**Robotic lawn mower for public grounds**

**Who needs it**
- Town councils buy by tender for schools, cemeteries and small parks.
- They want even grass without a groundsman on every site. Children use the lawns.

**Work**
- Lawns up to 2,500 m² inside a buried boundary wire, covered every two days in 10 hours a day.
- Slopes up to 40%, wet or dry.
- Cutting height at least 30 to 60 mm, set by the groundsman.
- Cutter speed 2,800 rpm.
- 3.5 hours per charge at a mean draw of 55 W, from a 25.9 V supply.

**Must fit**
- The councils' charging stations: 29.4 V, 5 A, through two upright round contacts on the mower, 16 mm across and 174 mm apart, about 400 mm behind the nose, with their tops 288 mm above the ground.
- Gates and the station's roof: at most 650 mm long, 600 mm wide with the wheels in any position, and 320 mm high.
- One person lifts it: at most 17 kg.

**Safety and environment**
- EN 50636-2-107.
- Fingers and shoes kept from the cutter at every cutting height.
- It stops when lifted, when it meets a person or a tree, and at one press from above.
- Outdoors all season in sun, mud and rain: IP44.

**Service**
- The council's workshop changes wear parts with hand tools.

**Volume, cost and making**
- 1,500 a year.
- Factory cost at most €900 without the station; tenders are lost on price.
- The maker builds garden machines. Moulds can be paid for at this volume, but press dies can't. Assembly is by hand at benches.

The designer's answer:

**Slope, mass and the choice of wheels**

The slope sets the drive. I plan for 15.7 kg. At 40% the pull is 15.7 × 9.81 × 0.371 = 57 N, or 3.7 Nm at each of two driven wheels of 130 mm radius. Lawn drag adds perhaps 0.45 Nm. A bought 42 mm gearmotor gives 4.5 Nm rated and 9 Nm peak, so about 8% is in hand straight uphill, if that guess holds. Aslant, the drive must also keep the nose from swinging downhill, as casters don't hold it: up to 57 × 101 / (2 × 207) = 14 N at each wheel. One wheel then needs up to 0.13 × √(28.6² + 14²) + 0.45 = 4.6 Nm, just over the rating. At 38 rpm the mower does 31 m/min. Shorted windings and friction alone might let it creep when it stands on a slope, so each gearmotor has a brake that closes without current. It holds 0.1 Nm at the motor, where the slope asks for 3.7 / 100 = 0.04 Nm.

Four driven wheels would grip better. Two more gearmotors at 1.1 kg each would bring the mower to 17.9 kg, over the limit, even if their wheels weighed no more than the casters they replace, and they are among the dearest bought parts. So I drive two rear wheels, steer by their difference in speed, and carry the nose on two casters.

The battery sits far forward, ahead of the cutter. I estimate the centre of mass 101 mm ahead of the rear axle and 143 mm high. The mower then tips backward only at 101 / 143 = 71%. Climbing 40%, the rear wheels carry about 123 N and must push 64 N, which needs a grip coefficient of 0.52. That is why the 260 mm EPDM tyres have two staggered rows of 24 lugs. Wet grass still has to be tested; if it grips less, the lugs must be higher than their 4 mm. Nose down, the rear wheels keep 143 − 74 = 69 N and must hold up to 57 N where the lawn hardly drags, which needs 57 / 69 = 0.83. If they slip there, the mower must go down steep slopes tail first, which needs only 57 / 123 = 0.46. The tail must then feel bumps and the boundary wire too: the shell stops short of it, and both coils sit in the nose.

On a stiff frame one of four wheels hangs light wherever the ground is uneven, and it may be a driven one. I therefore put the casters on a crossbeam that rocks 3° each way on a lengthwise pin, which lets each swivel rise or fall 197 × tan 3° = 10 mm. The swivels stand 197 mm from the middle, and a caster sweeps about 75 mm round its swivel. That makes the mower about 545 mm wide at worst.

The same pin senses lifting. Its front end rides in a slot with 4.7 mm of drop. On the ground the casters hold it up; when the nose is raised it drops, and a magnet in its head leaves a Hall switch behind the sealed wall. The stainless yoke that holds the pin is 3 mm thick and weighs about 0.8 kg (160 × 216 × 3 mm of steel), which helps to keep the nose down on a climb.

**Changing the cut without moving the contacts**

Raising the whole body on its wheels would change the height of cut, but it would also carry the charging contacts away from their 288 mm. So the cutter moves alone. Its motor sits in an aluminium tube of 70 mm that slides 45 mm through the floor, for cuts of 25 to 70 mm. A split collar clamps the tube with one M5 screw. At 3 kN in the screw and a friction of 0.15, the collar holds about 0.15 × π × 3,000 = 1.4 kN, even if only half the ring bears. The cutting unit weighs about 22 N. A motorised height would be handier, but the cost limit decides for a hand key.

The blade is a four-pointed star, 290 mm across and 2 mm thick, in hardened 420 stainless. Each point is ground on both edges, so it cuts either way round. The motor drives it directly: 0.4 Nm at 2,800 rpm is 117 W, and the tips run at 43 m/s.

That speed makes the guard the main safety piece. A skirt fixed to the body and long enough for the lowest cut would press long grass flat before the blade reached it at the highest. I fix the guard to the motor tube instead. It is a closed dish with 94 teeth all round, whose ends stay 15 mm below the blade at every cut. The gaps are under 5 mm, and the blade's tips run 7 mm inside the ring. With 78 teeth the gaps would be nearly 7 mm, and the thinnest test finger for children is 5.6 mm. Whether enough grass passes the narrow gaps is to be tested.

**Feeling a bump on nose and flanks**

A switched bar on the nose would miss a knock on the flank when the mower turns on the spot. I let the whole shell float on four sliding discs, each centred by four springs. It gives 10 mm backward. Eight springs of about 2 N/mm act along the mower, so they take ½ × 16 × 10² = 0.8 J. At full speed the mower carries ½ × 15.7 × 0.52² = 2.1 J; braking can't take all the rest. Even at a grip coefficient of 1, the 103 N on the rear wheels take only 1.0 J in 10 mm, so the posts strike the caps over the discs. The caps need rubber stops, or the mower a lower speed. Linear Hall sensors under the cover read magnets in the two front discs, so no moving part passes the seal. The two rear discs also carry the charging pins.

The stop key on top cuts a latch on the power board. The motor bridges then brake, and the gearmotors' own brakes close, until the mower is started anew from the display.

**A dry box**

The electronics sit in a lower body and an upper cover, both PA6-GF30 with 3 mm walls. Fourteen screws squeeze a foam gasket from 3 to 2 mm between them. The gearmotors pass the side walls in turned aluminium supports with shaft seals, and a foam ring wipes the motor tube at the floor. The pack has cells of 3.5 Ah and holds 25.9 × 10.5 = 272 Wh. Cells of 2.5 Ah would hold 194 Wh, which 55 W uses up in 3.5 hours even when they are new.

Every lead that crosses a moving joint has spare length: the blade motor's loops follow the 45 mm of height. The charge leads pass the cover in two glands to contacts that stay on the rear mounts, and the stop lead has an M8 plug on the cover, so the shell comes right off.

**What 1,500 a year pays for**

Moulds pay for the body, shell, rims and guard, and wherever I can I use one mould for both sides: caster supports, wheels, discs and caps. The outer shell is painted ASA, which stands the sun. Press dies don't pay, so brackets, yoke, plates and blade are laser-cut, and bent where needed. Pins, axles, hub and motor tube are turned.

The caster arms are 4 mm S355, bent and welded to their spindles. On a 40% descent the two casters carry 74 N together; on rough ground one may take it all, say 220 N with knocks. The arm stands 32 mm beside the wheel's middle, so its 32 × 4 mm leg sees 220 × 32 / 85 = 83 MPa in bending, to which the trail adds about 41 MPa of twist. Together that is √(83² + 3 × 41²) = 109 MPa, and S355 yields at 355 MPa.

**Putting it together**

The floor plate and collar go on the lower body first, then the motor tube from above. The drives follow from the sides and the front axle from below. The gearmotors are ordered with a flush socket for the lead, which is plugged in from inside, as a lead fixed to the motor's side wouldn't pass the wall. Boards and battery drop in, the cover closes the box, and handle, wheels, guard and blade follow. The shell comes last, held by four screws from above. In service four screws free the blade, and eight free a wheel cover and its tyre.

**Check against the brief**

- Area: to be tested. The mower sweeps 0.29 × 31 × 60 = 540 m²/h. Some 6.5 hours of mowing a day gives 7,000 m² in two days, 2.8 times the lawn.
- Slope: torque narrowly missed aslant, 4.6 Nm where 4.5 are rated, and 4.2 straight up, both with a guessed drag. The drag must be measured and a gearmotor of higher rating chosen, which may be slower, as the area leaves speed to spare. The torque is also to be summed again with the weight of the comb floor; wet grip to be tested. On a slope the brakes keep the wheels from turning, but standing still needs the same grip. Not far above 45% I expect the nose to go light and the lift switch to stop the mower.
- Cutting height: met, 25 to 70 mm for the 30 to 60 mm asked. At 25 the teeth clear the ground by only 10 mm, so low cuts want a level lawn.
- Cutter speed: 2,800 rpm, within the motor's rating; to be tested in thick grass.
- Running time: met at the brief's 55 W; the mean draw is to be tested. The brakes take 1.5 W each while they are held open, 58 W in all. Against the 3.5 hours asked, that gives 272 / 58 = 4.7 hours with a new pack and 0.8 × 272 / 58 = 3.8 hours with 80% left.
- Supply and station: met; 25.9 V, pins 16 mm across, 174 mm apart, about 400 mm behind the nose, tops at 288 mm, charge at 29.4 V and 5 A. I expect the charge diode to run near 115 °C on a hot day; to be tested. If diode or board can't stand that, a MOSFET must take the diode's place.
- Size: met, about 580 × 545 × 288 mm of at most 650 × 600 × 320 mm.
- Mass: met as drawn, 15.7 kg. The parts still to be added may weigh 17 − 15.7 = 1.3 kg at most.
- IP44: to be tested.
- Fingers and shoes: missed for fingers, to be tested for shoes. Pushed in level, even a small child's finger is kept out. A hand that goes under the teeth and turns up is not, and at the highest cut there are 55 mm under them. At low cuts a hand also fits over the dish, whose four drains are 6 mm wide and would let a small child's finger through to the blade; they must shrink to 5 mm. The comb needs a barred floor under the blade, which unscrews for a change of blade, with all gaps too narrow for a small child's finger; the cut must then be tested again, as bars can press long grass flat and clog with wet clippings.
- Stopping when lifted: to be tested. The nose has its switch, but a raised tail is read only from wheel current and tilt. The tail needs its own switch, tripped when the rear wheels lose their load; how is to be worked out.
- Bumps and stop key: to be tested, with the standard's other demands. Sideways I expect only about 3 mm of give before the shell meets the cover's flange; if the sensors can't tell that from a jolt, the flange must be narrowed.
- Workshop service: met. Blade, tyres and caster wheels are screwed. Shaft seals and caster bearings are pressed in and would need a puller or a press, so the spares come with these already fitted, in parts that unscrew: the wheel support and the motor tube with their seals, the whole caster, and the caster wheel with its bearing and axle.
- Cost: not costed. Two driven wheels, the hand-set height, the shared moulds and the laser-cut sheet serve it; the brakes and the larger cells add to it.

Open points, not yet in the model that follows:
- Holding up release: comb floor and drains, tail switch, stronger gearmotors, rubber stops or a lower speed for bumps, grip nose down and what the tail must sense if it fails, and the new sums of cost, mass, torque and mean draw.

design.py (build123d, millimetres) builds the pieces and their assembly, and ends with product, the parts list, where each made piece names the folder of its shop programs. Its other words: bodies: what moves as one, the first standing still; joins: how the copies of a body hold; joints: a tree, each at 0 in the pose drawn; stops: copies that meet at the end of a range; followers: pushed along until they touch; rolls: how it runs on the floor; springs: their two ends; cables: drawn only; order: each copy with the way it comes from, and how far; show: about six seconds of the product at work; along: threaded on before the wire is fixed; yearly: how many are made in a year; spec: the ratings, loads, sizes and flows of such a product; drives: what moves each axis. Part 1 of 4:

FILE: design.py
"""Tech Line robotic lawn mower. The nose points to -y; the origin lies on the floor under the rear axle."""
import math
from functools import cache

from build123d import *


WALL, SKIN = 3, 3.6  # of the large mouldings, and of the shell's skin
DRAFT, PIN_DRAFT, SHUT_OFF = 1, 0.55, 4
AXLE_Z = 130

# ---- Shell. Each swell is a crown line (y, z, from tail to nose) and stations (x, nose set back, crown lowered in front, and behind); both are guide polygons of a fair curve.
HOOD_STATIONS = [(45, 3, 1, 0), (90, 14, 4, 1), (128, 31, 13, 5), (155, 56, 30, 13), (172, 100, 64, 38), (180, 155, 125, 110)]
HOOD = ([(125, 236), (70, 257), (0, 269), (-100, 276), (-200, 277), (-280, 270), (-345, 253), (-393, 226), (-414, 185), (-407, 140), (-396, 98), (-380, 40)],
        [*[(-x, *rest) for x, *rest in HOOD_STATIONS[::-1]], (0, -1, 0, 0), *HOOD_STATIONS])
REAR_FENDER = ([(115, 220), (72, 256), (20, 276), (-45, 284), (-105, 268), (-155, 232), (-183, 180), (-190, 130), (-194, 50)],
               [(130, 70, 80, 60), (146, 28, 28, 22), (158, 8, 6, 4), (178, -1, -2, 0), (205, -1, -2, 0), (240, 3, 4, 1)])
FRONT_FENDER = ([(-125, 110), (-165, 172), (-220, 194), (-290, 202), (-346, 197), (-380, 172), (-392, 135), (-396, 100), (-399, 45)],
                [(120, 95, 55, 30), (140, 45, 22, 8), (160, 12, 5, 0), (188, -3, -1, 0), (212, 6, 1, 10), (232, 30, 9, 30), (245, 70, 30, 50)])
SIDE_X, SIDE_Z, SIDE_LEAN = 223, 150, 2  # the flat flanks lean in toward the top
TAIL, HEM_Z = [(168, 84), (206, 62), (226, 18)], 108  # the tail's edge in plan
CHIN = [(98, 68), (128, HEM_Z)]  # x, z: the nose's lower edge, behind the bumper
ARCH_X = 208
REAR_ARCH = [(-154, 100), (-147, 156), (-132, 207), (-113, 233), (-85, 254), (-48, 266), (-11, 269), (26, 265), (56, 254), (90, 233)]
FRONT_ARCH = [(-359, 100), (-356, 140), (-349, 166), (-330, 176), (-305, 174), (-286, 163), (-268, 143), (-238, 100)]
SPINE_HALF, SPINE_RISE, SPINE_SUNK, SPINE_FOOT = 12, 14, 5, 81
SPINE_REAR_RISE, KEEL_HALF, KEEL_RISE = 10, 6, 2
BADGE = [(0, -308), (27, -318), (36, -361), (0, -367), (-36, -361), (-27, -318)]
BADGE_TOP, BADGE_SLOPE = (-308, 279), 20
MOUNT_X, MOUNT_YS = 87, (-200, -26)  # the two round recesses and the two charging pins
POST_TOP, CONTACT_T = 257, 0.8
RECESS_D, SPIGOT_HOLE = 43, 10.4
STOP_Y, BEZEL_D, BEZEL_Z, DISH_D, DISH_Z = -113, 100, 277, 112, 269
WELL_D, WELL_Z, SWITCH_D, SWITCH_TRAVEL, DRAIN = 56, 256, 12, 3, (19, 4)  # DRAIN: ahead of the middle, and across
BEZEL_SCREW_R = 39
# Grille bars: height of the middle, y of the seat there, lean back, radius, width, length
GRILLE = [(203, -400.3, 25, 300, 28, 76), (172, -408.5, 1, 280, 25, 67), (143, -405.4, -11, 290, 20, 60), (114, -398.6, -14, 310, 17, 54), (88, -391.8, -15, 320, 15, 48)]
GRILLE_X, GRILLE_T, MESH_D, MESH_PITCH = 13, 0.6, 3.2, 5
SKIRT = [(-148, 153), (-272, 148), (-229, 86, 45), (-183, 75, 70), (-143, 85, 14)]
SKIRT_T = 2
SPOILER_HALF, SPOILER_YS = 138, (62, 97)
# Bumper: its plan (x, y) on the left of the middle, and its outline from the front (x, z, corner radius)
BUMPER_PLAN = [[(0, -413), (11, -411.5), (21, -408)], [(21, -408), (85, -399), (145, -386)], [(145, -386), (166, -398), (190, -402), (212, -394), (225, -376), (230, -352)]]
BUMPER_TOP = [(61, 77), (68, 89), (109, 91), (126, 134), (250, 134)]
BUMPER_FOOT = [(250, 102), (143, 102, 6), (130, 63, 22)]
BUMPER_END = [(-384, 100), (-354, 136)]  # y, z: the slanted end beside the caster
BUMPER_RELIEF_X, BUMPER_RELIEF = (116, 165), [(-381, 50), (-381, 90), (-364, 99), (-340, 99), (-340, 50)]  # x, and y, z: room for a caster that trails inward
BUMPER_SCREWS = [(84, -383, 77), (152, -376, 119)]  # x, y of the seat, z
FIT = 0.4  # between mouldings that lie on each other

PIN_D, PIN_H = 16, 21
PILLAR = (8, 10, 8)  # hexagon standoff M5 under each pin: across flats, length, stud
RING_D, RING_T = 41, 5
RING_GASKET_T, RING_GASKET_SET = 1, 0.8  # the thin gaskets, as cut and as squeezed
KEY_D, KEY_TOP = 48, 281
KEY_TRAVEL, THIN = 2.5, 2.5  # THIN: wall of the small mouldings
KEY_SPRING = dict(wire=1.0, outer=24, active_coils=3, free_length=34, fitted_length=KEY_TOP - THIN - WELL_Z)

# ---- Lower body and upper cover
FLOOR_Z, RIM_Z, ROOF_Z = 98, 170, 225
BODY_HALF = 152
BODY_PLAN = [(BODY_HALF, 119, 26), (BODY_HALF, -205, 30), (112, -270, 30), (104, -320, 26)]
FLANGE_W, FLANGE_T, RIM_BOSS_OUT = 15, 4, 9.5
GASKET_T, GASKET_SET = 3, 2  # closed-cell foam, as cut and as squeezed
COVER_LEAN = 12
RIM_X, RIM_Y = BODY_HALF + RIM_BOSS_OUT, BODY_PLAN[0][1] + RIM_BOSS_OUT
COVER_SCREWS = [(RIM_X, 60), (RIM_X, -62), (RIM_X, -185), (118.5, -289), (50, BODY_PLAN[-1][1] - RIM_BOSS_OUT), (60, RIM_Y), (112, RIM_Y)]
RIM_BOSS_Z = 154
HANDLE_SCREWS, HANDLE_Z, HANDLE_H, HANDLE_WEB, GRIP_YS = [(74, RIM_Y), (92, RIM_Y)], 135, 20, 4, (138, 156)
FINGER_HALF, FINGER_Y = 55, 106  # the notch in the rear wall that lets a hand close round the grip
SCRAPER_SCREWS, SCRAPER_Z, SCRAPER_T, SCRAPER_R = [(RIM_X, 92), (128, RIM_Y)], 137, 3, 4
BOSS_D, PILOT_D, BOSS_Z = 8.6, 3.4, 116  # for thread-forming screws of 4.2
TUNNEL_HALF, TUNNEL_Z = 34, 158  # the open channel in which the balancer lies
SPRUE_Y = -56
BATTERY, BATTERY_Y, BATTERY_Z = (140, 52, 70), -184, FLOOR_Z + WALL + 3
FOAM_T, FOAM_SET = 3, 2  # the pad under the battery clamp, as cut and as squeezed
STRAP_W, STRAP_SCREW_X, SHEET_T, SHEET_R = 30, 86, 1.5, 1.5
DECK_YS, DECK_Z, DECK_HALF, DECK_FOOT, DECK_SCREW_X = (-58, 26), 157.5, 85, 18, 70  # the inner support
BOARD_Y, BOARD_T, BOARD_HOLES = -16, 1.6, (70, 30)
POWER_BOARD, LOGIC_BOARD, BUMP_BOARD, BUMP_HOLE_X = (170, 80), (150, 70), (44, 20), 17
# Where the plugs sit on each board: on the power board their mouths, at its edges; on the logic board upright, but for the link
POWER_PLUGS = {"battery": (-45, 40), "link": (22, 40), "left motor": (85, 0), "right motor": (-85, 0), "blade motor": (18, -40), "blade sensors": (-2, -40), "charge": (-58, -40), "stop": (-6, 40)}
PLUG_PEGS, PEG_D = [*((x, y) for x in (-80.35, 80.35) for y in (-3.85, 3.85)), (POWER_PLUGS["charge"][0], -33.35), (POWER_PLUGS["blade motor"][0], -31.35)], 3  # of the Micro-Fit, Mini-Fit and Mega-Fit plugs
LOGIC_PLUGS = {"link": (22, 35), "display": (-25, 27), "left bump": (56, -28), "right bump": (-56, -28), "left coil": (40, -28), "right coil": (-40, -28), "lift": (22, -28), "radio": (-20, -28),
               "thermistor": (-48, 27)}
STANDOFF_H, SPACER_H, BUMP_BOSS_H = 8, 25, 7
COIL_AT, COIL_D, COIL_H = (72, -299), 14, 36
RADIO_AT, RADIO, RADIO_SCREW = (-112, -112), (36, 56, 12), 35
GLANDS, GLAND_HOLE = [(30, -68), (-30, -68)], 12.7
SOCKET_AT, SOCKET_HOLE, SOCKET_PANEL = (0, -48), 10.2, 2  # M8 panel socket of the stop lead, and the panel that its nut is drawn on
MAIN_X, MAIN_D, MAIN_HOLE, MAIN_L, MAIN_BUTTON, MAIN_TRAVEL = -85, 22, 22.5, 34, 16, 2  # the main switch, beside the display
SLOPE_TOP_Y, SLOPE, DISPLAY_AT, WINDOW = 70, 45, 36, (70, 38)  # DISPLAY_AT: down the slope
LID_HINGE, LID_HALF, LID_L, LID_OPEN, HINGE_HOLE, LUG_HOLE = (5, 5.5), 42, 58, 84, 3.15, 3.3  # hinge: down the slope, and above it
FLOAT, BUMP_STROKE = 5, 10  # the shell gives forward and sideways, and backward
SEAT_HALF, SEAT_R, SEAT_H, SEAT_WALL = 36, 18, 17, 2.6
DISC_D, DISC_HUB, POST_D, SPRING_Z, INSERT, INSERT_HOLE = 40, 24, 14, 10, (8, 10), 7.4
BUMP_SPRING = dict(wire=1.2, outer=12, active_coils=7, free_length=35, fitted_length=SEAT_HALF - DISC_HUB / 2)

# ---- Drive wheels; the wheel's lengths along the axle are from the tyre's inner face, at TYRE_X
TYRE_X, TYRE_W, TYRE_R, TREAD_R, LUGS = 186, 42, 130, 126, 24
HUBCAP_R, HUBCAP_Z, HUBCAP_SCREW_R, HUBCAP_RIBS, HUBCAP_RIB, HUBCAP_BOSS_R = 107, 37, 93.5, 16, (28, 83), 21
HUBCAP_CONE, HUBCAP_RISE = (26, 87), 1.5  # the ribbed field rises toward the groove round the boss
DRUM_R, WEB_Z, WEB_T, HUBCAP_SEAT = 111, 21, 3.5, 31
MOTOR_D, GEARBOX_L, MOTOR_L, MOTOR_PCD, MOTOR_PILOT, MOTOR_PILOT_H = 42, 58, 94, 35, 25, 2  # MOTOR_L: with the brake at its inner end
PAD_T, PAD_SIZE, PAD_GASKET_T, PAD_GASKET_SET, PAD_PCD = 4.5, 54, 1.5, 1.3, 58
SUPPORT_X = BODY_HALF + PAD_GASKET_SET
SUPPORT_D, SUPPORT_CUP_D, SUPPORT_NOSE_D, SUPPORT_DEPTH, SUPPORT_L, PLATE_T = 68, 48, 27, 19, 30, 5
SUPPORT_SPIGOT, PAD_LAND = (46, 5), 3.5  # the support is centred in the wall, and lands on a frame round its gasket
SEAL, SEAL_GRIP = (12, 22, 7), 0.2  # radial shaft seal, and the oversize of its rubber coat to DIN 3760
TIGHT_HOLE = 3.8  # a gasket closes round the M4 screws that pass it
SHAFT_D, SHAFT_KEY, HEX_AF, HEX_L = 10, 3, 22, 22  # keyway to DIN 6885
HEX_X = TYRE_X + WEB_Z - HEX_L
WHEEL_PLATE = (34, 2.5)

# ---- Balancer and casters
BEAM_Y, BEAM_Z, ROCK, DROP = -249, 130, 3, 5  # degrees that the beam rocks each way, which is what the bumper leaves a caster, and that its pin dips when the nose is lifted
BEAM_W, BEAM_H, BEAM_HUB, PIVOT_D, PIVOT_AF, PIVOT_HEAD, MAGNET = 26, 28, 48, 10, 14, 8.5, (8, 3)
YOKE_HALF, YOKE_FOOT, YOKE_T = 108, 100, 3  # it fills the body's channel, and its weight keeps the nose down on the steepest slope
YOKE_SCREW, YOKE_HOLE, END_PLAY, BUFFER_L, BUFFER_T = (46, 17.5), 4.8, 0.8, 114, 8
YOKE_IN = BEAM_HUB / 2 + END_PLAY
CASTER_X, SWIVEL_Y, TRAIL, CASTER_R, CASTER_W, CASTER_SCREW_R = 197, -334, 29, 45, 40, 29.5
TRUSS_HALF, TRUSS_WEB, HEAD_D, HEAD_ZS, CAP_TOP = 13, 4, 33, (101, 130), 137
HEAD_RIB, HEAD_RING_ZS = 2, (102, 113, 124)
BEARING = (10, 26, 8)  # 6000-2RS
UPPER_BEARING_Z = 117
ARM_T, ARM_W, ARM_TOP, ARM_OUT, ARM_R, ARM_EYE = 4, 32, 95, 34, 13, 18
COLLAR_D, SPIGOT_D, GROOVE = 14, 8, (9.6, 1.1)  # groove for a circlip DIN 471 10 x 1

# ---- Cutting unit, drawn at its highest cut
BLADE_Y, BLADE_Z, BLADE_R, BLADE_T, LIFT = -118, 70, 145, 2, 45
BLADE_TIP, BLADE_ROOT, BLADE_EDGE, BLADE_BEVEL, BLADE_LAND, BLADE_PCD = 11, 33, 70, 25, 0.3, 32
TUBE_D, TUBE_BORE, TUBE_LIP, TUBE_Z, SLEEVE_Z = 70, 62, (76, 4), 84, 140
TUBE_L = SLEEVE_Z + LIFT + TUBE_LIP[1] - TUBE_Z
TUBE_FLOOR, TICK_PITCH, TICK = 11, 5, (0.5, 0.2)  # rings by which the cutting height is read against the collar: pitch, width and depth
CUTTER_D, CUTTER_L, CUTTER_PCD = 57, 84, 44
CUTTER_SEAL, SEAL_WASHER = (12, 28, 7), (8.6, 4.9, 1)
BELL_SCREW_R, BELL_THREAD, BELL_DRILL = 28, 7, (3.3, 8.2)
HUB_D, HUB_T, HUB_BOSS, HUB_PILOT = 44, 6, (20, 11), (16, 1.8)
FLOOR_PLATE_D, FLOOR_PLATE_T, FLOOR_GASKET_T, FLOOR_GASKET_SET, FLOOR_SCREW_R, FLOOR_STOP_D = 108, 2, 3, 2, 47.5, 7.6  # the gasket is closed-cell foam
CLAMP_D, CLAMP_T, CLAMP_EAR, CLAMP_SLIT, CLAMP_SCREW_Y = 84, 10, (13, 55), 3, 48
CLAMP_TURN = 90  # its screw faces the tail, where a long key passes between the comb and the floor
COMB_R, COMB_T, COMB_TOP, COMB_BAND, COMB_FOOT, COMB_TEETH, COMB_RIB = 152, 3.6, TUBE_Z, 78, 55, 94, 4.6
COMB_HUB_R, COMB_HUB_T, COMB_RECESS_R, COMB_LEAN = 39, 4, 37, 25  # the comb's hub on the tube's foot, and the recess under it for the bell
GUTTER_R, GUTTER_Z, GUTTER_DRAIN = 53, 79, 6  # the dish's low ring clears the collar's screw heads at any turn of the tube, and has four drains
SPOKES, SPOKE_T, SPOKE_R = 12, 2.4, 64  # ribs on top of the comb's dish: how many, how thick, and where they reach their full height
BELL_Z = TUBE_Z - COMB_HUB_T

# ---- Cable gland PG7
CABLE_GLAND_D = 12.5  # entry thread, major diameter
CABLE_GLAND_TL = 8  # length of the entry thread, from the hexagon
CABLE_GLAND_RING = 1  # sealing ring under the hexagon, squeezed
CABLE_GLAND_S = 15  # spanner size of body and dome nut
CABLE_GLAND_H = 21  # height above the panel, tightened
CABLE_GLAND_HEX = 5.0  # top of the body's hexagon above the panel
CABLE_GLAND_NECK = 12.3  # neck inside the dome nut
CABLE_GLAND_SEAL = 9.5  # outside of the seal
CABLE_GLAND_CMAX = 6.5  # thickest cable
CABLE_GLAND_NS = 18  # spanner size of the locknut
CABLE_GLAND_NT = 5  # thickness of the locknut
CABLE_GLAND_PANEL = 2  # panel between sealing ring and locknut, as drawn

# ---- Panel socket M8 A and its angled plug
CIRCULAR_CONNECTOR_SPOTS = [(1.472, 0.85), (-1.472, 0.85), (-0.0, -1.7)]  # contacts' places, x and y
CIRCULAR_CONNECTOR_PIND = 1  # pin diameter of the plug
CIRCULAR_CONNECTOR_KEYS = [90]  # keyways round the insert, only indicated
CIRCULAR_CONNECTOR_RIBS = []  # ribs round the insert in place of keyways (B), only indicated
CIRCULAR_CONNECTOR_KEYW = 0.9  # width of keyway or rib, only indicated
CIRCULAR_CONNECTOR_MATE = 8  # inner thread, which takes the screw of a cable plug with pins, pitch 1 mm
CIRCULAR_CONNECTOR_CORE = 5.4  # insert diameter
CIRCULAR_CONNECTOR_DEEP = 7  # depth of the room for the plug
CIRCULAR_CONNECTOR_THREAD = 10  # thread in the panel
CIRCULAR_CONNECTOR_FACE = 3  # front end above the seat
CIRCULAR_CONNECTOR_TAIL = 12  # housing behind the seat
CIRCULAR_CONNECTOR_CUP = 3  # length of the solder ends
CIRCULAR_CONNECTOR_L = 18  # length overall
CIRCULAR_CONNECTOR_FLANGE = 13  # flange diameter
CIRCULAR_CONNECTOR_FZ = 0  # where the flange begins
CIRCULAR_CONNECTOR_FT = 3  # flange thickness
CIRCULAR_CONNECTOR_NUT = 12  # nut across flats
CIRCULAR_CONNECTOR_NZ = -4.5  # where the nut begins
CIRCULAR_CONNECTOR_NUTT = 2.5  # nut thickness
CIRCULAR_CONNECTOR_PLUG_SPOTS = [(1.472, 0.85), (-1.472, 0.85), (-0.0, -1.7)]  # pins' places, x and y
CIRCULAR_CONNECTOR_PLUG_PIND = 1  # pin diameter
CIRCULAR_CONNECTOR_PLUG_THREAD = 8  # ring's outside thread, pitch 1 mm; a plug with pins screws into its socket
CIRCULAR_CONNECTOR_PLUG_REACH = 6.5  # thread length
CIRCULAR_CONNECTOR_PLUG_RINGD = 10  # grip diameter of the ring
CIRCULAR_CONNECTOR_PLUG_RINGL = 11  # ring length
CIRCULAR_CONNECTOR_PLUG_CUPD = 6.5  # diameter of the cup round the pins
CIRCULAR_CONNECTOR_PLUG_CORE = 5.6  # bore of the cup
CIRCULAR_CONNECTOR_PLUG_BODY = 12.5  # body diameter
CIRCULAR_CONNECTOR_PLUG_TURN = 19  # from the front end to the bend
CIRCULAR_CONNECTOR_PLUG_ANGLE = 90  # bend
CIRCULAR_CONNECTOR_PLUG_ARM = 24  # from the bend to the cable's end
CIRCULAR_CONNECTOR_PLUG_CABLE = 5  # thickest cable


# ======== Shapes that many pieces use
def tan(angle):
    return math.tan(math.radians(angle))


def polar(r, angle):
    return r * math.cos(math.radians(angle)), r * math.sin(math.radians(angle))


def both(points):
    """Each point on the left and on the right of the middle plane."""
    return [(s * p[0], *p[1:]) for p in points for s in (1, -1)]


def closed(points):
    """A left half outline, continued over the right half."""
    return [*points, *[(-p[0], *p[1:]) for p in points[::-1]]]


def outline(points, at=Plane.XY, grow=0.0):
    """A face from corners (u, v) or (u, v, radius), moved outward by grow."""
    spots = [Vector(*p[:2]) for p in points]
    hand = math.copysign(1, sum(a.cross(b).Z for a, b in zip(spots, spots[1:] + spots[:1])))
    corners = []
    for k, p in enumerate(points):
        a, b = (spots[k] - spots[k - 1]).normalized(), (spots[(k + 1) % len(spots)] - spots[k]).normalized()
        turn = math.atan2(a.cross(b).Z, a.dot(b))
        tip = spots[k] + Vector(a.Y + b.Y, -a.X - b.X) * (hand * grow / (1 + a.dot(b)))
        r = max(p[2] + grow * hand * math.copysign(1, turn), 0.3) if len(p) > 2 else 0
        reach = r * abs(math.tan(turn / 2))
        corners.append((tip - a * reach, tip + (b - a).normalized() * (r / math.cos(turn / 2) - r), tip + b * reach) if r else (tip,))
    edges = []
    for this, following in zip(corners, corners[1:] + corners[:1]):
        edges += [Edge.make_three_point_arc(*this)] if len(this) > 1 else []
        edges += [Edge.make_line(this[-1], following[0])] if (this[-1] - following[0]).length > 1e-6 else []
    return at * Face(Wire(edges))


def level(z):
    return Plane.XY.offset(z)


def drafted(points, start, end, grow=0.0, draft=DRAFT, at=Plane.XY):
    """A prism between two offsets of a plane, which narrows from start to end."""
    wires = [outline(points, at.offset(h), grow - abs(h - start) * tan(draft)).outer_wire() for h in (start, end)]
    return Solid.make_loft(wires, ruled=True) if draft else Solid.extrude(Face(wires[0]), at.z_dir * (end - start))


def tapered(points, start, end, grow=0.0, draft=DRAFT, at=Plane.XY):
    """As drafted, for a convex outline whose round corners are larger than the draft takes off them."""
    if draft < 0:
        start, end, grow, draft = end, start, grow - abs(end - start) * tan(draft), -draft
    way = math.copysign(1, end - start)
    corners = [(p[0], way * p[1], *p[2:]) for p in points]
    face = next(f for f in (outline(c, grow=grow) for c in (corners, corners[::-1])) if f.normal_at().Z > 0)
    return Plane(at.offset(start).origin, at.x_dir, at.z_dir * way) * Solid.extrude_taper(face, (0, 0, abs(end - start)), draft)


def peg(at, d, length, draft=0.0, way=(0, 0, 1)):
    """A round boss or hole of diameter d at its root; a negative length goes against the way."""
    plane = Plane(at, z_dir=Vector(way) * math.copysign(1, length))
    return Solid.make_cone(d / 2, d / 2 - abs(length) * tan(draft), abs(length), plane) if draft else Solid.make_cylinder(d / 2, abs(length), plane)


def block(xs, ys, zs):
    return Solid.make_box(*(abs(b - a) for a, b in (xs, ys, zs)), Plane(tuple(min(v) for v in (xs, ys, zs))))


def oblong(xs, ys, r=None):
    return [(x, y, r) if r else (x, y) for x, y in ((xs[0], ys[0]), (xs[1], ys[0]), (xs[1], ys[1]), (xs[0], ys[1]))]


def spun(points):
    """A section of corners (r, z) or (r, z, radius) for revolving about Z."""
    return outline(points, Plane.XZ)


def pair(shape):
    return [shape, shape.mirror(Plane.YZ)]


FRONT = Plane((0, 0, 0), (1, 0, 0), (0, -1, 0))  # u = x, v = z; its offsets are -y


# ======== The shell's outer form
def fair(guide, t):
    """The point at t (0 to 1) of the cubic B-spline of a guide polygon."""
    ends = [[2 * a - b for a, b in zip(guide[i], guide[j])] for i, j in ((0, 1), (-1, -2))]
    rows, s = [ends[0], *guide, ends[1]], t * (len(guide) - 1)
    k = min(max(int(s), 0), len(guide) - 2)
    u = s - k
    weights = ((1 - u) ** 3, 3 * u**3 - 6 * u * u + 4, -3 * u**3 + 3 * u * u + 3 * u + 1, u**3)
    return [sum(w * v for w, v in zip(weights, column)) / 6 for column in zip(*rows[k:k + 4])]


def on_swell(swell, along, across, out=0.0):
    """A point of a swell's skin, or one that stands out from it."""
    crown, stations = swell
    if out:
        run, side = (on_swell(swell, along + a, across + b) - on_swell(swell, along - a, across - b) for a, b in ((1e-4, 0), (0, 1e-4)))
        return on_swell(swell, along, across) + run.cross(side).normalized() * out
    (y, z), (x, back, front_drop, rear_drop) = fair(crown, along), fair(stations, across)
    ahead = (crown[0][0] - y) / (crown[0][0] - min(p[0] for p in crown))
    high = (z - crown[-1][1]) / (max(p[1] for p in crown) - crown[-1][1])
    blend = ahead * ahead * (3 - 2 * ahead)
    return Vector(x, y + back * ahead**3, z - (rear_drop + (front_drop - rear_drop) * blend) * high**2)


def swell_body(swell, out=0.0):
    """The swell as a solid, lofted through its stations; it is closed below and behind, where the shell is trimmed."""
    count, steps, sections = 2 * len(swell[1]) - 1, 3 * (len(swell[0]) - 1), []
    for k in range(count):
        points = [on_swell(swell, i / steps, k / (count - 1), out) for i in range(steps + 1)]
        if k in (0, count - 1):
            points = [Vector(points[steps // 2].X, p.Y, p.Z) for p in points]
        corner = Vector(points[-1].X, swell[0][0][0] + 10 - out, swell[0][-1][1] - 10 + out)
        sections.append(Wire([Edge.make_spline(points, parameters=list(range(steps + 1))), Edge.make_line(points[-1], corner), Edge.make_line(corner, points[0])]))
    return Solid.make_loft(sections)


def ridge(start, end, half, rise, out=0.0):
    """A round-backed rib on the hood's middle line."""
    sections = []
    for k in range(13):
        t = start + (end - start) * k / 12
        run = on_swell(HOOD, t + 1e-4, 0.5) - on_swell(HOOD, t - 1e-4, 0.5)
        root, up = on_swell(HOOD, t, 0.5, -SPINE_SUNK), run.cross(Vector(1, 0, 0)).normalized()
        arch = [root + Vector(u * (half + out), 0, 0) + up * v * (rise + SPINE_SUNK + out) for u, v in (polar(1, a) for a in range(0, 181, 20))]
        foot = [arch[-1], arch[-1] - up * (2 - out), arch[0] - up * (2 - out), arch[0]]
        sections.append(Wire([Edge.make_spline(arch), *(Edge.make_line(a, b) for a, b in zip(foot, foot[1:]))]))
    return Solid.make_loft(sections)


def spine(start, out=0.0):
    """The rib down the nose; its lower end is drafted for the nose's slides."""
    foot = Plane((0, -390, SPINE_FOOT), (1, 0, 0), (0, tan(2 * DRAFT), 1))
    return ridge(start, 0.96, SPINE_HALF, SPINE_RISE, out).cut(drafted(oblong((-30, 30), (-40, 40)), -out, -60, draft=0, at=foot))


FLANK = Plane((SIDE_X, 0, SIDE_Z), (0, 1, 0), (1, 0, tan(SIDE_LEAN)))


@cache
def swells(out=0.0):
    """Hood and four fenders as one solid, with the flanks cut flat."""
    beyond = drafted(oblong((-500, 200), (-200, 200)), out, 100, draft=0, at=FLANK)
    fenders = swell_body(REAR_FENDER, out).fuse(swell_body(FRONT_FENDER, out)).cut(beyond)
    return swell_body(HOOD, out).fuse(*pair(fenders))


def plinth(out=0.0):
    lid = Plane((0, *BADGE_TOP), (1, 0, 0), (0, -tan(BADGE_SLOPE), 1))
    return tapered([(*p, 7) for p in BADGE], 215 + out, 290, out + 2, 3).cut(drafted(oblong((-60, 60), (-100, 40)), out, 60, draft=0, at=lid))


def grille_place(bar, side):
    """Where a bar's inner end lies on its seat: x runs along the bar, z out of the nose."""
    z, y, lean, radius = bar[:4]
    swing = math.degrees(math.asin(GRILLE_X / radius))
    return Pos(0, y, z) * Rot(90 - lean, 0, 0) * Rot(0, 0, 90 - 90 * side) * Pos(0, 0, -radius) * Rot(0, swing, 0) * Pos(0, 0, radius)


def grille_prism(bar, low, high, grow=0.0, flare=0.0):
    """A bar's outline, drawn out square to its middle."""
    radius, width, length = bar[3:]
    half = radius * math.sin(length / radius / 2)
    middle = Plane(Pos(0, 0, -radius) * Rot(0, math.degrees(length / radius / 2), 0) * Pos(0, 0, radius))
    start = -half - 3 * bool(flare)
    corners = [(start, -width / 2), (half, -width / 2, width / 2 - 0.5), (half, width / 2, width / 2 - 0.5), (start, width / 2)]
    return (tapered if flare else drafted)(corners, low - half * half / radius / 2 - 0.2, high, grow, -flare, middle)


def grille_drum(bar, height):
    """The cylinder to which a bar is rolled."""
    return Solid.make_cylinder(bar[3] + height, 80, Plane((0, -40, -bar[3]), (0, 0, -1), (0, 1, 0)))


def grille_seat(bar, side):
    """The room over a bar's seat; its rim flares so that it draws straight out of the nose."""
    room = grille_place(bar, side) * grille_prism(bar, 0, 3.5, 0.3, max(abs(bar[2]), 12) + 3).cut(grille_drum(bar, 0))
    return room & block((side * (GRILLE_X - 0.4), side * 120), (-450, -350), (50, 250))


def recess_floor(y):
    return POST_TOP + WALL + CONTACT_T * (y == MOUNT_YS[1])


MOUNTS = both([(MOUNT_X, y) for y in MOUNT_YS])
BEZEL_SCREWS = [(x, STOP_Y + y) for x, y in (polar(BEZEL_SCREW_R, a) for a in (90, 210, 330))]


def bumper_seats(inset):
    """Cups behind the bumper, which give its screws a flat seat."""
    return [tapered(oblong((x - 7, x + 7), (z - 7, z + 7), 4), -y - inset, -y - 34 - 2 * inset, -inset, -1.5, FRONT) for x, y, z in both(BUMPER_SCREWS)]


@cache
def shell_outside():
    """The shell as a solid body, untrimmed: with spine, badge plinth and bumper seats, less its recesses."""
    with BuildPart() as body:
        add(swells())
        add(plinth())
        add(ridge(0.31, 0.52, SPINE_HALF - 1, SPINE_REAR_RISE))
        add(spine(0.55))
        add(ridge(0.11, 0.26, KEEL_HALF + 2, KEEL_RISE))
        add(bumper_seats(0))
        add([peg((x, y, recess_floor(y)), RECESS_D, 30, -3) for x, y in MOUNTS], mode=Mode.SUBTRACT)
        add(peg((0, STOP_Y, DISH_Z), DISH_D - 8, 20, -30), mode=Mode.SUBTRACT)
        add(peg((0, STOP_Y, WELL_Z), WELL_D, 20, -2), mode=Mode.SUBTRACT)
    return body.part


@cache
def shell_inside():
    """The room under the shell."""
    with BuildPart() as room:
        add(swells(-SKIN))
        add(plinth(-WALL))
        add(ridge(0.32, 0.53, SPINE_HALF - 1, SPINE_REAR_RISE, -WALL))
        add(spine(0.54, -WALL))
        add(ridge(0.12, 0.25, KEEL_HALF + 2, KEEL_RISE, -WALL))
        add(bumper_seats(THIN))
        add([peg((x, y, recess_floor(y) - WALL), RECESS_D + 2 * WALL - 1, 30, -3) for x, y in MOUNTS], mode=Mode.SUBTRACT)
        add(peg((0, STOP_Y, DISH_Z - WALL), DISH_D - 5, 26, -30), mode=Mode.SUBTRACT)
        add(peg((0, STOP_Y, WELL_Z - WALL), WELL_D + 2 * WALL - 1, 20, -2), mode=Mode.SUBTRACT)
    return room.part


@cache
def shell_trim():
    """All that lies below the hem, in the wheel arches and behind the tail."""
    with BuildPart() as trim:
        add(drafted(closed([*CHIN, (300, HEM_Z), (300, 0)]), -200, 500, draft=0, at=FRONT))
        add(drafted(closed([*TAIL, (300, TAIL[-1][1]), (300, 200)]), 0, 300, 300 * tan(DRAFT) - 1))
        for arch in (REAR_ARCH, FRONT_ARCH):
            edge = Edge.make_spline([Vector(ARCH_X, y, z) for y, z in arch])
            foot = [edge @ 1, Vector(ARCH_X, arch[-1][0], 90), Vector(ARCH_X, arch[0][0], 90), edge @ 0]
            face = Face(Wire([edge, *(Edge.make_line(a, b) for a, b in zip(foot, foot[1:]))]))
            add(pair(Solid.extrude(face, (300 - ARCH_X, 0, 0))))
    return trim.part


def shell_holes():
    return [*(peg((x, y, POST_TOP - 2), SPIGOT_HOLE, 8) for x, y in MOUNTS), peg((0, STOP_Y, WELL_Z - WALL - 1), SWITCH_D + 0.2, 6), peg((0, STOP_Y - DRAIN[0], WELL_Z - WALL - 1), DRAIN[1], 6),
            *(peg((x, y, DISH_Z - WALL - 1), 3.4, 6) for x, y in BEZEL_SCREWS)]


def shell_front_cuts():
    """What the nose's slide forms: the seats of the grille bars and the holes of the bumper's screws."""
    return [*(grille_seat(bar, side) for bar in GRILLE for side in (1, -1)),
            *(peg((x, y - 1, z), 4.6, WALL + 2, 0, (0, 1, 0)) for x, y, z in both(BUMPER_SCREWS))]


def make_shell():
    with BuildPart() as shell:
        add(shell_outside())
        add(shell_trim(), mode=Mode.SUBTRACT)
        add(shell_inside(), mode=Mode.SUBTRACT)
        add(shell_holes(), mode=Mode.SUBTRACT)
        add(shell_front_cuts(), mode=Mode.SUBTRACT)
    return shell.part


def bumper_form(out=0.0):
    """The bumper as a solid body: its plan, cut to its outline from the front."""
    def inset(curve):
        edge = Edge.make_spline([Vector(x, y, 40) for x, y in curve])
        return [edge @ (k / 8) + Vector((edge % (k / 8)).Y, -(edge % (k / 8)).X) * out for k in range(9)]
    curves = [inset(curve) for curve in BUMPER_PLAN]
    for a, b in zip(curves, curves[1:]):
        a[-1] = b[0] = (a[-1] + b[0]) / 2
    flip = lambda points: [Vector(-p.X, p.Y, p.Z) for p in points[::-1]]
    curves = [*map(flip, curves[:0:-1]), flip(curves[0][1:]) + curves[0], *curves[1:]]
    back = [curves[-1][-1], curves[-1][-1] + (1, 30 - out), curves[0][0] + (-1, 30 - out), curves[0][0]]
    plan = Face(Wire([*(Edge.make_spline(c) for c in curves), *(Edge.make_line(a, b) for a, b in zip(back, back[1:]))]))
    view = closed([(*p[:2], p[2] if len(p) > 2 else 4) for p in BUMPER_TOP + BUMPER_FOOT])
    return Solid.extrude(plan, (0, 0, 120)) & drafted(view, 300 + out, 420, out + 1.5, DRAFT, FRONT)


def caster_room(grow=0.0):
    flank = Plane((BUMPER_RELIEF_X[0] - grow, BUMPER_RELIEF[0][0], 0), z_dir=(1, tan(SHUT_OFF), 0))
    return pair(drafted(BUMPER_RELIEF, 0, BUMPER_RELIEF_X[1], grow, 0, Plane.YZ).split(flank))


@cache
def bumper_back():
    """What lies behind the bumper's rear edge."""
    ends = pair(drafted([*BUMPER_END, (-354, 160), (-280, 160), (-280, 30), (-384, 30)], 205, 280, draft=0, at=Plane.YZ))
    with BuildPart() as back:
        add(swells(FIT))
        add(spine(0.8, FIT))
        add([*ends, *caster_room(), block((-280, 280), (-350, -280), (30, 160))])
    return back.part


def bumper_bosses():
    return [peg((x, y, z), 7.8, -30, -PIN_DRAFT, (0, 1, 0)) & bumper_form(-1) for x, y, z in both(BUMPER_SCREWS)]


def make_bumper():
    with BuildPart() as bumper:
        add(bumper_form())
        add(bumper_form(-WALL), mode=Mode.SUBTRACT)
        add(bumper_back(), mode=Mode.SUBTRACT)
        add(bumper_bosses())
        add([peg((x, y, z), PILOT_D, -30, PIN_DRAFT, (0, 1, 0)) & bumper_form(0.5 - WALL) for x, y, z in both(BUMPER_SCREWS)], mode=Mode.SUBTRACT)
    return bumper.part


def spoiler_plan():
    return drafted(oblong((-SPOILER_HALF, SPOILER_HALF), SPOILER_YS, 10), 225, 275, draft=0.6)


def spoiler_room():
    """The hood's face under the spoiler, and the room below its rear lip."""
    lip = drafted(oblong((-SPOILER_HALF + 10, SPOILER_HALF - 10), (SPOILER_YS[1] - WALL - 0.5, SPOILER_YS[1] + 5)), 270, 225, 0.6)
    return swell_body(HOOD, 0.15).cut(lip.cut(swell_body(HOOD, -5)))


def make_spoiler():
    with BuildPart() as spoiler:
        add(spoiler_plan())
        add(swell_body(HOOD, 0.15 + WALL), mode=Mode.INTERSECT)
        add(spoiler_room(), mode=Mode.SUBTRACT)
    return spoiler.part


def mesh_holes(bar):
    """Staggered holes of a bar, along and across it."""
    width, length = bar[4:]
    step, room = MESH_PITCH * math.sqrt(3) / 2, width / 2 - MESH_D / 2 - 0.8
    rows = int(2 * room / step) + 1
    spots = [(3 + MESH_PITCH * (i + j % 2 / 2), step * (j - (rows - 1) / 2)) for j in range(rows) for i in range(int(length / MESH_PITCH))]
    return [(s, v) for s, v in spots if math.hypot(max(s - length + width / 2, 0), v) <= room]


def make_grille_bar(number):
    bar = GRILLE[number]
    with BuildPart() as mesh:
        add(grille_prism(bar, 0, 2))
        add(grille_drum(bar, GRILLE_T), mode=Mode.INTERSECT)
        add(grille_drum(bar, 0), mode=Mode.SUBTRACT)
        with Locations([Pos(0, v, -bar[3]) * Rot(0, math.degrees(s / bar[3]), 0) * Pos(0, 0, bar[3]) for s, v in mesh_holes(bar)]):
            Cylinder(MESH_D / 2, 4, mode=Mode.SUBTRACT)
    return mesh.part


def make_side_skirt():
    with BuildPart() as skirt:
        extrude(outline([(p[0], p[1] - SIDE_Z, p[2] if len(p) > 2 else 1.5) for p in SKIRT]), SKIRT_T, dir=(0, 0, 1))
    return skirt.part


def turned(points):
    """A piece revolved from its half section."""
    with BuildPart() as piece:
        revolve(spun(points), Axis.Z)
    return piece.part


def flat_ring(outside, bore, thickness, holes=(), hole_d=0):
    with BuildPart() as ring:
        with BuildSketch():
            Circle(outside / 2)
            Circle(bore / 2, mode=Mode.SUBTRACT)
            if holes:
                with Locations(holes):
                    Circle(hole_d / 2, mode=Mode.SUBTRACT)
        extrude(amount=thickness)
    return ring.part


def circle_of(r, count=4, start=45):
    return [polar(r, start + 360 * k / count) for k in range(count)]


MOUNT_GRIP = RING_T + RING_GASKET_SET + WALL
PIN_BORE, PIN_SINK, PIN_SOCKET = 5.5, (9, 7), (10, round(PILLAR[1] - MOUNT_GRIP, 1))


def make_charging_pin():
    """The floor of its socket bears on the pillar, which carries the current; its rim holds the ring down."""
    r, bore, socket = PIN_D / 2, PIN_BORE / 2, PIN_SOCKET[0] / 2
    return turned([(socket, 0), (r, 0), (r, PIN_H - 0.8), (r - 0.8, PIN_H), (PIN_SINK[0] / 2, PIN_H), (PIN_SINK[0] / 2, PIN_H - PIN_SINK[1]), (bore, PIN_H - PIN_SINK[1]), (bore, PIN_SOCKET[1]), (socket, PIN_SOCKET[1])])


def make_pin_ring():
    r, bore = RING_D / 2, SPIGOT_HOLE / 2
    return turned([(bore, 0), (bore + 3, 0), (bore + 3.1, RING_T - THIN), (r - 2.6, RING_T - THIN), (r - 2.5, 0), (r, 0), (r - 0.2, RING_T, 1.2), (bore + 0.05, RING_T)])


def make_ring_gasket():
    return flat_ring(RING_D - 1, SPIGOT_HOLE, RING_GASKET_T)


def make_ring_bush():
    """Stands in for a pin at the two front mounts."""
    s = SPIGOT_HOLE / 2 - 0.2
    return turned([(PIN_BORE / 2, -MOUNT_GRIP), (s - 0.5, -MOUNT_GRIP), (s, 0.5 - MOUNT_GRIP), (s, 0), (PIN_D / 2, 0), (PIN_D / 2, 1), (PIN_BORE / 2, 1)])


CONTACT_L = 36


def make_contact():
    with BuildPart() as contact:
        with BuildSketch():
            Circle(POST_D / 2)
            Rectangle(CONTACT_L, 6.3, align=(Align.MIN, Align.CENTER))  # a 6.3 x 0.8 tab to DIN 46244
            Circle(PIN_BORE / 2, mode=Mode.SUBTRACT)
            with Locations((CONTACT_L - 4, 0)):
                Circle(0.9, mode=Mode.SUBTRACT)
        extrude(amount=CONTACT_T)
    return contact.part


def make_stop_bezel():
    r, h = BEZEL_D / 2, BEZEL_Z - DISH_Z
    scoop = lambda sunk: drafted([(-29 + sunk / 3, h - sunk), (-58, h - 5 - sunk), (-58, h + 5), (-29 + sunk / 3, h + 5)], -19 - sunk, 19 + sunk, draft=0, at=Plane.YZ)
    with BuildPart() as bezel:
        revolve(spun([(KEY_D / 2 + 0.3, h), (r, h, 2), (r + 1.5, 0), (KEY_D / 2 + 0.3, 0)]), Axis.Z)
        add(scoop(0), mode=Mode.SUBTRACT)
        add(peg((0, 0, 0), BEZEL_D - 2, h - THIN, 10).cut(scoop(THIN)), mode=Mode.SUBTRACT)
        add([peg((x, y - STOP_Y, h - THIN), 6.4, THIN - h, DRAFT) for x, y in BEZEL_SCREWS])
        add([peg((x, y - STOP_Y, 0), 2.3, h - 1.2) for x, y in BEZEL_SCREWS], mode=Mode.SUBTRACT)
        add(drafted(oblong((-6, 6), (r - 7, r - 2.5), 2), h - 1, h + 2, draft=12))
    return bezel.part


PLUNGER_Z, KEY_FOOT, KEY_SKIRT_R = WELL_Z + 3 + SWITCH_TRAVEL + 2, WELL_Z + KEY_TRAVEL - KEY_TOP, WELL_D / 2 - 0.4


def make_stop_key():
    """Its skirt lands on the floor of the well, so that a blow doesn't reach the switch."""
    r, skirt, ledge, foot = KEY_D / 2, KEY_SKIRT_R, BEZEL_Z - THIN - KEY_TOP, KEY_FOOT
    with BuildPart() as key:
        revolve(spun([(0, 0), (r - 0.2, 0, 3), (r, ledge), (skirt - 0.2, ledge), (skirt, foot), (skirt - 2, foot), (skirt - 2.2, ledge - 2), (r - 2.2, ledge - 2), (r - 2.4, -THIN, 1), (0, -THIN)]), Axis.Z)
        add(peg((0, 0, -THIN), 8, PLUNGER_Z - KEY_TOP + THIN, DRAFT))
        add(peg((0, 0, PLUNGER_Z - KEY_TOP), 4.4, KEY_TOP - THIN - PLUNGER_Z, DRAFT), mode=Mode.SUBTRACT)
        seat = KEY_SPRING["outer"] - 2 * KEY_SPRING["wire"] - 0.6
        add(peg((0, 0, -THIN), seat, -3, DRAFT).cut(peg((0, 0, -THIN), seat - 3, -3, -DRAFT)))
    return key.part


def make_spring(size):
    return flat_ring(size["outer"], size["outer"] - 2 * size["wire"], size["fitted_length"])


# ======== Lower body
PLAN = closed(BODY_PLAN)
FLOOR_SCREWS = [(x, BLADE_Y + y) for x, y in circle_of(FLOOR_SCREW_R)]
DECK_SCREWS = both([(DECK_SCREW_X, DECK_YS[0] - DECK_FOOT + 7), (DECK_SCREW_X, DECK_YS[1] + DECK_FOOT - 7)])
STRAP_SCREWS = both([(STRAP_SCREW_X, BATTERY_Y)])
RADIO_SCREWS = [(RADIO_AT[0], RADIO_AT[1] + s * RADIO_SCREW) for s in (1, -1)]
PAD_HOLES = circle_of(PAD_PCD / 2)
YOKE_SCREWS = oblong((-YOKE_SCREW[0], YOKE_SCREW[0]), (-YOKE_SCREW[1], YOKE_SCREW[1]))


def tunnel(grow=0.0):
    top, foot = TUNNEL_HALF + grow, TUNNEL_HALF + grow + (TUNNEL_Z + grow - 90) * tan(DRAFT)
    return drafted([(BEAM_Y - foot, 90), (BEAM_Y + foot, 90), (BEAM_Y + top, TUNNEL_Z + grow, 2 + grow), (BEAM_Y - top, TUNNEL_Z + grow, 2 + grow)], -160, 160, draft=0, at=Plane.YZ)


def motor_pad():
    """The thick of the left wall round the gearmotor; the inner flange lies on its drafted face."""
    face, half = Plane((BODY_HALF - PAD_T, 0, AXLE_Z), (0, 1, 0), (1, 0, -tan(PIN_DRAFT))), PAD_SIZE / 2 + 2
    return drafted(oblong((-half, half), (-half - 10, half)), 0, PAD_T + 8, draft=0, at=face)


def motor_openings():
    """The gasket's pocket, the seat of the support's spigot, and the holes of its screws."""
    half = PAD_SIZE / 2 + 0.3
    pocket = drafted(oblong((-half, half), (AXLE_Z - half, AXLE_Z + half), 6), BODY_HALF, SUPPORT_X + 1, draft=0, at=Plane.YZ)
    return [pocket, *(peg((BODY_HALF + 1, y, AXLE_Z + z), d, -PAD_T - 2, 0, (1, 0, 0)) & motor_pad() for (y, z), d in [((0, 0), SUPPORT_SPIGOT[0] + 0.1), *((p, 4.5) for p in PAD_HOLES)])]


def finger_room(top, grow=0.0):
    return tapered(oblong((-FINGER_HALF, FINGER_HALF), (FINGER_Y, GRIP_YS[0]), 8), top, FLOOR_Z - 1, grow, -DRAFT)

def make_lower_body():
    inside, under_rim, frame = FLOOR_Z + WALL, RIM_Z - FLANGE_T, PAD_SIZE / 2 + PAD_LAND
    with BuildPart() as tub:
        add(drafted(PLAN, RIM_Z, FLOOR_Z))
        fillet(tub.faces().sort_by(Axis.Z)[0].edges(), 4)
        add([tunnel(), finger_room(under_rim)], mode=Mode.SUBTRACT)
        add(drafted(PLAN, RIM_Z, under_rim, FLANGE_W))
        add(pair(block((BODY_HALF - 3.4, SUPPORT_X), (-frame, frame), (AXLE_Z - frame, under_rim))))
        add(drafted(PLAN, RIM_Z, inside, -WALL).cut(tunnel(WALL), finger_room(RIM_Z + 1, WALL), *pair(motor_pad())), mode=Mode.SUBTRACT)
        # sleeve of the motor tube
        add(peg((0, BLADE_Y, inside), TUBE_D + 8, SLEEVE_Z - inside, 0.6))
        add(peg((0, BLADE_Y, SLEEVE_Z), TUBE_D + 0.4, FLOOR_Z - SLEEVE_Z, -0.6), mode=Mode.SUBTRACT)
        # floor ribs, and the battery's cradle
        ribs = [((-1, 1), (BLADE_Y + 38, FINGER_Y - 2)), ((-1, 1), (BEAM_Y + TUNNEL_HALF + 3, BLADE_Y - 38)), ((38, 149), (BLADE_Y + 11, BLADE_Y + 13)), ((-149, -38), (BLADE_Y + 11, BLADE_Y + 13)),
                *(((-149, 149), (y - 1, y + 1)) for y in (-40, 60, BATTERY_Y - 10, BATTERY_Y + 14))]
        add([drafted(oblong(*rib), inside, BATTERY_Z) for rib in ribs])
        fences = [(x, BATTERY_Y + side * (BATTERY[1] / 2 + 1.5)) for x in (-52, 52) for side in (1, -1)]
        add([drafted(oblong((x - 7, x + 7), (y - 1.2, y + 1.2)), inside, BATTERY_Z + 12) for x, y in fences])
        # blind bosses: screws from below, and from above
        from_below, from_above = FLOOR_SCREWS, DECK_SCREWS + STRAP_SCREWS + RADIO_SCREWS
        add([peg((x, y, inside), BOSS_D + 0.4, BOSS_Z - inside, DRAFT) for x, y in from_below + from_above])
        add([peg((x, y, FLOOR_Z), FLOOR_STOP_D, -FLOOR_GASKET_SET, DRAFT) for x, y in [*FLOOR_SCREWS, (0, SPRUE_Y)]])  # stops of the floor plate, and the sprue's pad
        add([peg((x, y, FLOOR_Z - FLOOR_GASKET_SET), PILOT_D, BOSS_Z - FLOOR_Z - 0.5, PIN_DRAFT) for x, y in from_below], mode=Mode.SUBTRACT)
        add([peg((x, y, BOSS_Z), PILOT_D, inside - 0.5 - BOSS_Z, PIN_DRAFT) for x, y in from_above], mode=Mode.SUBTRACT)
        add([peg((x, y, inside), COIL_D + 5, 10, DRAFT).cut(peg((x, y, inside), COIL_D + 0.1, 10, -0.6)) for x, y in both([COIL_AT])])
        add([peg((x, BEAM_Y + y, TUNNEL_Z + WALL), BOSS_D + 0.4, BOSS_Z - inside, DRAFT) for x, y in YOKE_SCREWS])
        add([peg((x, BEAM_Y + y, TUNNEL_Z), PILOT_D, BOSS_Z - FLOOR_Z - 2.5, PIN_DRAFT) for x, y in YOKE_SCREWS], mode=Mode.SUBTRACT)
        # bosses under the rim
        add([drafted(oblong((x - 1.3, x + 1.3), (BODY_PLAN[0][1] - 2, y)), under_rim, HANDLE_Z, draft=0.6) for x, y in both(HANDLE_SCREWS)])
        for screws, foot in ((COVER_SCREWS, RIM_BOSS_Z), (HANDLE_SCREWS, HANDLE_Z), (SCRAPER_SCREWS, SCRAPER_Z)):
            add([peg((x, y, under_rim), BOSS_D + 0.6, foot - under_rim, DRAFT) for x, y in both(screws)])
            add([peg((x, y, foot), PILOT_D + 0.1, RIM_Z - foot, PIN_DRAFT) for x, y in both(screws)], mode=Mode.SUBTRACT)
        add([peg((x, y, RIM_Z), 4.6, RIM_BOSS_Z - RIM_Z, DRAFT) for x, y in both(HANDLE_SCREWS + SCRAPER_SCREWS)], mode=Mode.SUBTRACT)
        add([half for hole in motor_openings() for half in pair(hole)], mode=Mode.SUBTRACT)
    return tub.part


def make_body_gasket():
    with BuildPart() as gasket:
        with BuildSketch():
            add(outline(PLAN, grow=4))
            add(outline(PLAN, grow=-WALL), mode=Mode.SUBTRACT)
        extrude(amount=GASKET_T, dir=(0, 0, 1))
    return gasket.part


# ======== Upper cover
COVER_Z = RIM_Z + GASKET_SET
RAMP = Plane((0, SLOPE_TOP_Y, ROOF_Z), (1, 0, 0), (0, tan(SLOPE), 1))  # the display's slope; its v runs down it
LID_AXIS = RAMP.from_local_coords((0, *LID_HINGE))
MAIN_SEAT = RAMP.location * Pos(MAIN_X, DISPLAY_AT, 0)


def dome(inset=0.0):
    grow = -inset / math.cos(math.radians(COVER_LEAN)) + WALL * tan(COVER_LEAN)
    with BuildPart() as body:
        add(drafted(PLAN, COVER_Z, ROOF_Z - inset, grow, COVER_LEAN))
        add(drafted(oblong((-200, 200), (-30, 100)), -inset, 60, draft=0, at=RAMP), mode=Mode.SUBTRACT)
    return body.part


def window():
    corners = [RAMP.from_local_coords((u, DISPLAY_AT + v, 0)) for u, v in oblong((-WINDOW[0] / 2, WINDOW[0] / 2), (-WINDOW[1] / 2, WINDOW[1] / 2))]
    return drafted([(p.X, p.Y, 3) for p in corners], ROOF_Z, COVER_Z + 4, draft=2)


def hinge_holes():
    return peg((LID_HALF, LID_AXIS.Y, LID_AXIS.Z), LUG_HOLE, 8, 0, (1, 0, 0))


def seat_outline(half, r):
    return oblong((-half, half), (-half, half), r)


SEAT_SCREWS = both([(29, -29), (32, 25)])  # the rear pair stands wider, so that a cap fits one way only
CRADLE_RIBS = [s * (BUMP_SPRING["outer"] / 2 + 1.4) for s in (1, -1)]
BUMP_SCREWS = [(x + u, y) for x, y in MOUNTS[:2] for u in (BUMP_HOLE_X, -BUMP_HOLE_X)]


def mount_seat():
    """The walled seat of one bump disc, with cradles for its springs and bosses for its cap."""
    lean = SPRING_Z - BUMP_SPRING["outer"] / 2
    with BuildPart() as seat:
        add(drafted(seat_outline(SEAT_HALF + SEAT_WALL, SEAT_R + SEAT_WALL), 0, SEAT_H))
        add(drafted(seat_outline(SEAT_HALF, SEAT_R), 0, SEAT_H, -lean * tan(DRAFT), -DRAFT), mode=Mode.SUBTRACT)
        add([peg((x, y, 0), 7.6, SEAT_H, DRAFT) for x, y in SEAT_SCREWS])
        add([peg((x, y, SEAT_H), 2.8, 1 - SEAT_H, PIN_DRAFT) for x, y in SEAT_SCREWS], mode=Mode.SUBTRACT)
        with PolarLocations(0, 4):
            add([drafted(oblong((SEAT_HALF - 2.6, SEAT_HALF + 1), (v - 1, v + 1)), 0, top) for v, top in (*((v, SEAT_H) for v in CRADLE_RIBS), (0, lean - 0.4))])
    return seat.part


def main_switch_hole():
    return MAIN_SEAT * peg((0, 0, 0), MAIN_HOLE, -WALL)


def make_upper_cover():
    with BuildPart() as cover:
        add(dome())
        add(drafted(PLAN, RIM_Z - FLANGE_T, COVER_Z + WALL, FLANGE_W + 3.4))
        add(drafted(PLAN, RIM_Z - FLANGE_T, COVER_Z, FLANGE_W + 0.5), mode=Mode.SUBTRACT)
        add(dome(WALL), mode=Mode.SUBTRACT)
        add([peg((x, y, COVER_Z), BOSS_D, -GASKET_SET, DRAFT) for x, y in both(COVER_SCREWS)])
        add([peg((x, y, RIM_Z), 4.6, 5) for x, y in both(COVER_SCREWS)], mode=Mode.SUBTRACT)
        with Locations([(x, y, ROOF_Z) for x, y in MOUNTS]):
            add(mount_seat())
        add([peg((x, y, ROOF_Z - WALL), 6.4, -BUMP_BOSS_H, DRAFT) for x, y in BUMP_SCREWS])
        add([peg((x, y, ROOF_Z - WALL - BUMP_BOSS_H), 2.3, BUMP_BOSS_H + 1.4) for x, y in BUMP_SCREWS], mode=Mode.SUBTRACT)
        add([*(peg((x, y, ROOF_Z - WALL), GLAND_HOLE, WALL) for x, y in GLANDS), peg((*SOCKET_AT, ROOF_Z - WALL), SOCKET_HOLE, WALL)], mode=Mode.SUBTRACT)
        add([drafted(oblong((-half, half), (y - 1, y + 1)), ROOF_Z - WALL, ROOF_Z - WALL - 8) for half, y in ((140, 20), (140, -90), (112, -245))])
        add([window(), main_switch_hole()], mode=Mode.SUBTRACT)
        lug = drafted(oblong((LID_HALF + 0.4, LID_HALF + 4.6), (LID_AXIS.Y - 5, LID_AXIS.Y + 5)), LID_AXIS.Z - 13, LID_AXIS.Z + 4).cut(dome(1.5), hinge_holes())
        add(pair(lug))
    return cover.part


def make_display_cover():
    """Hinged at the origin; it lies along +y, its rim on the slope."""
    foot, plan = -LID_HINGE[1], oblong((-LID_HALF, LID_HALF), (4, LID_L), 5)
    with BuildPart() as lid:
        add(drafted(plan, foot, 0))
        add(drafted(plan, foot, -THIN, -THIN), mode=Mode.SUBTRACT)
        for xs in ((LID_HALF - 10, LID_HALF), (-LID_HALF, 10 - LID_HALF)):
            add(block(xs, (0, 9), (-THIN, 0)))
            add(peg((xs[0], 0, 0), 7, 10, 0, (1, 0, 0)))
        add(drafted(oblong((-12, 12), (LID_L - 4, LID_L + 4), 3), -THIN, 0))
        add(peg((-LID_HALF, 0, 0), HINGE_HOLE, 2 * LID_HALF, 0, (1, 0, 0)), mode=Mode.SUBTRACT)
    return lid.part


def make_bump_disc():
    """The post takes a self-tapping insert; the magnet's pocket is closed by the roof on which the disc slides."""
    post, lean = POST_TOP - ROOF_Z, SPRING_Z - BUMP_SPRING["outer"] / 2 - WALL
    with BuildPart() as disc:
        revolve(spun([(0, 0), (DISC_D / 2 - 0.5, 0), (DISC_D / 2, 0.5), (DISC_D / 2 - 0.1, WALL), (0, WALL)]), Axis.Z)
        add(drafted(seat_outline(DISC_HUB / 2, 2), WALL, SEAT_H - 0.3, lean * tan(DRAFT)))
        add(drafted(seat_outline(DISC_HUB / 2 - 2.2, 1), SEAT_H, WALL), mode=Mode.SUBTRACT)
        with PolarLocations(0, 4):
            add([drafted(oblong((DISC_HUB / 2 - 1, DISC_HUB / 2 + 3), (v - 1, v + 1)), WALL, SEAT_H - 0.3) for v in CRADLE_RIBS])
        add(peg((0, 0, WALL), POST_D + 0.26, post - WALL, 0.6))
        add([peg((0, 0, 0), MAGNET[0] - 0.08, MAGNET[1]), peg((0, 0, MAGNET[1]), 7.2, post - 17, DRAFT), peg((0, 0, post), INSERT_HOLE, -INSERT[1] - 1.5, PIN_DRAFT)], mode=Mode.SUBTRACT)
    return disc.part


def make_bump_cap():
    """The post's slot is longer toward the tail."""
    r = POST_D / 2 + FLOAT
    with BuildPart() as cap:
        add(drafted(seat_outline(SEAT_HALF + 2.4, SEAT_R + 2.4), 0, THIN))
        add(drafted(oblong((-r, r), (-r, POST_D / 2 + BUMP_STROKE), r - 1), 0, THIN, draft=-DRAFT), mode=Mode.SUBTRACT)
        with Locations([(x, y, THIN) for x, y in SEAT_SCREWS]):
            Hole(1.95)
    return cap.part


def make_handle():
    """Closed and round where the fingers lie; cored from above and drained, and from below for its screws."""
    (front, back), foot, wall_y = GRIP_YS, HANDLE_Z - HANDLE_H, BODY_PLAN[0][1] + 0.2
    inner, outer = HANDLE_SCREWS[0][0] - 10, HANDLE_SCREWS[1][0] + 10
    bays = [(1.2, 45, 2), (47.4, outer - 3.2, 8.8)]  # x from and to, radius of the outer rear corner
    with BuildPart() as handle:
        add(tapered(closed([(inner, front, 6), (inner, wall_y, 6), (outer, wall_y, 6), (outer, back, 12)]), HANDLE_Z, foot))
        fillet(handle.faces().sort_by(Axis.Z)[0].edges(), 4)
        for a, b, r in bays:
            add(pair(drafted([(a, front + 3.2, 2), (b, front + 3.2, 2), (b, back - 3.2, r), (a, back - 3.2, 2)], HANDLE_Z, foot + 3.2)), mode=Mode.SUBTRACT)
            add(pair(peg(((a + b) / 2, (front + back) / 2, foot), 4, 3.2)), mode=Mode.SUBTRACT)
        add(pair(drafted(oblong((inner + 3.2, outer - 3.2), (wall_y + 3.2, front + 0.6), 2.5), foot, HANDLE_Z - HANDLE_WEB)), mode=Mode.SUBTRACT)
        with Locations([(x, y, HANDLE_Z) for x, y in both(HANDLE_SCREWS)]):
            Hole(2.3, HANDLE_WEB)
    return handle.part


def bent(path, thickness, radius, at, start, end):
    """Sheet along a path of corners on one of its faces; the metal lies to the left of the way."""
    spots = [Vector(*p) for p in path]
    ways = [(b - a).normalized() for a, b in zip(spots, spots[1:])]
    lefts = [Vector(-w.Y, w.X) for w in ways]
    turns = [0, *(a.cross(b).Z for a, b in zip(ways, ways[1:])), 0]
    shifts = [lefts[0], *((a + b) / (1 + a.dot(b)) for a, b in zip(lefts, lefts[1:])), lefts[-1]]
    face = [(p.X, p.Y, radius + thickness * (t > 0)) if t else (p.X, p.Y) for p, t in zip(spots, turns)]
    back = [(q.X, q.Y, radius + thickness * (t < 0)) if t else (q.X, q.Y) for q, t in zip((p + s * thickness for p, s in zip(spots, shifts)), turns)]
    return drafted(face + back[::-1], start, end, draft=0, at=at)
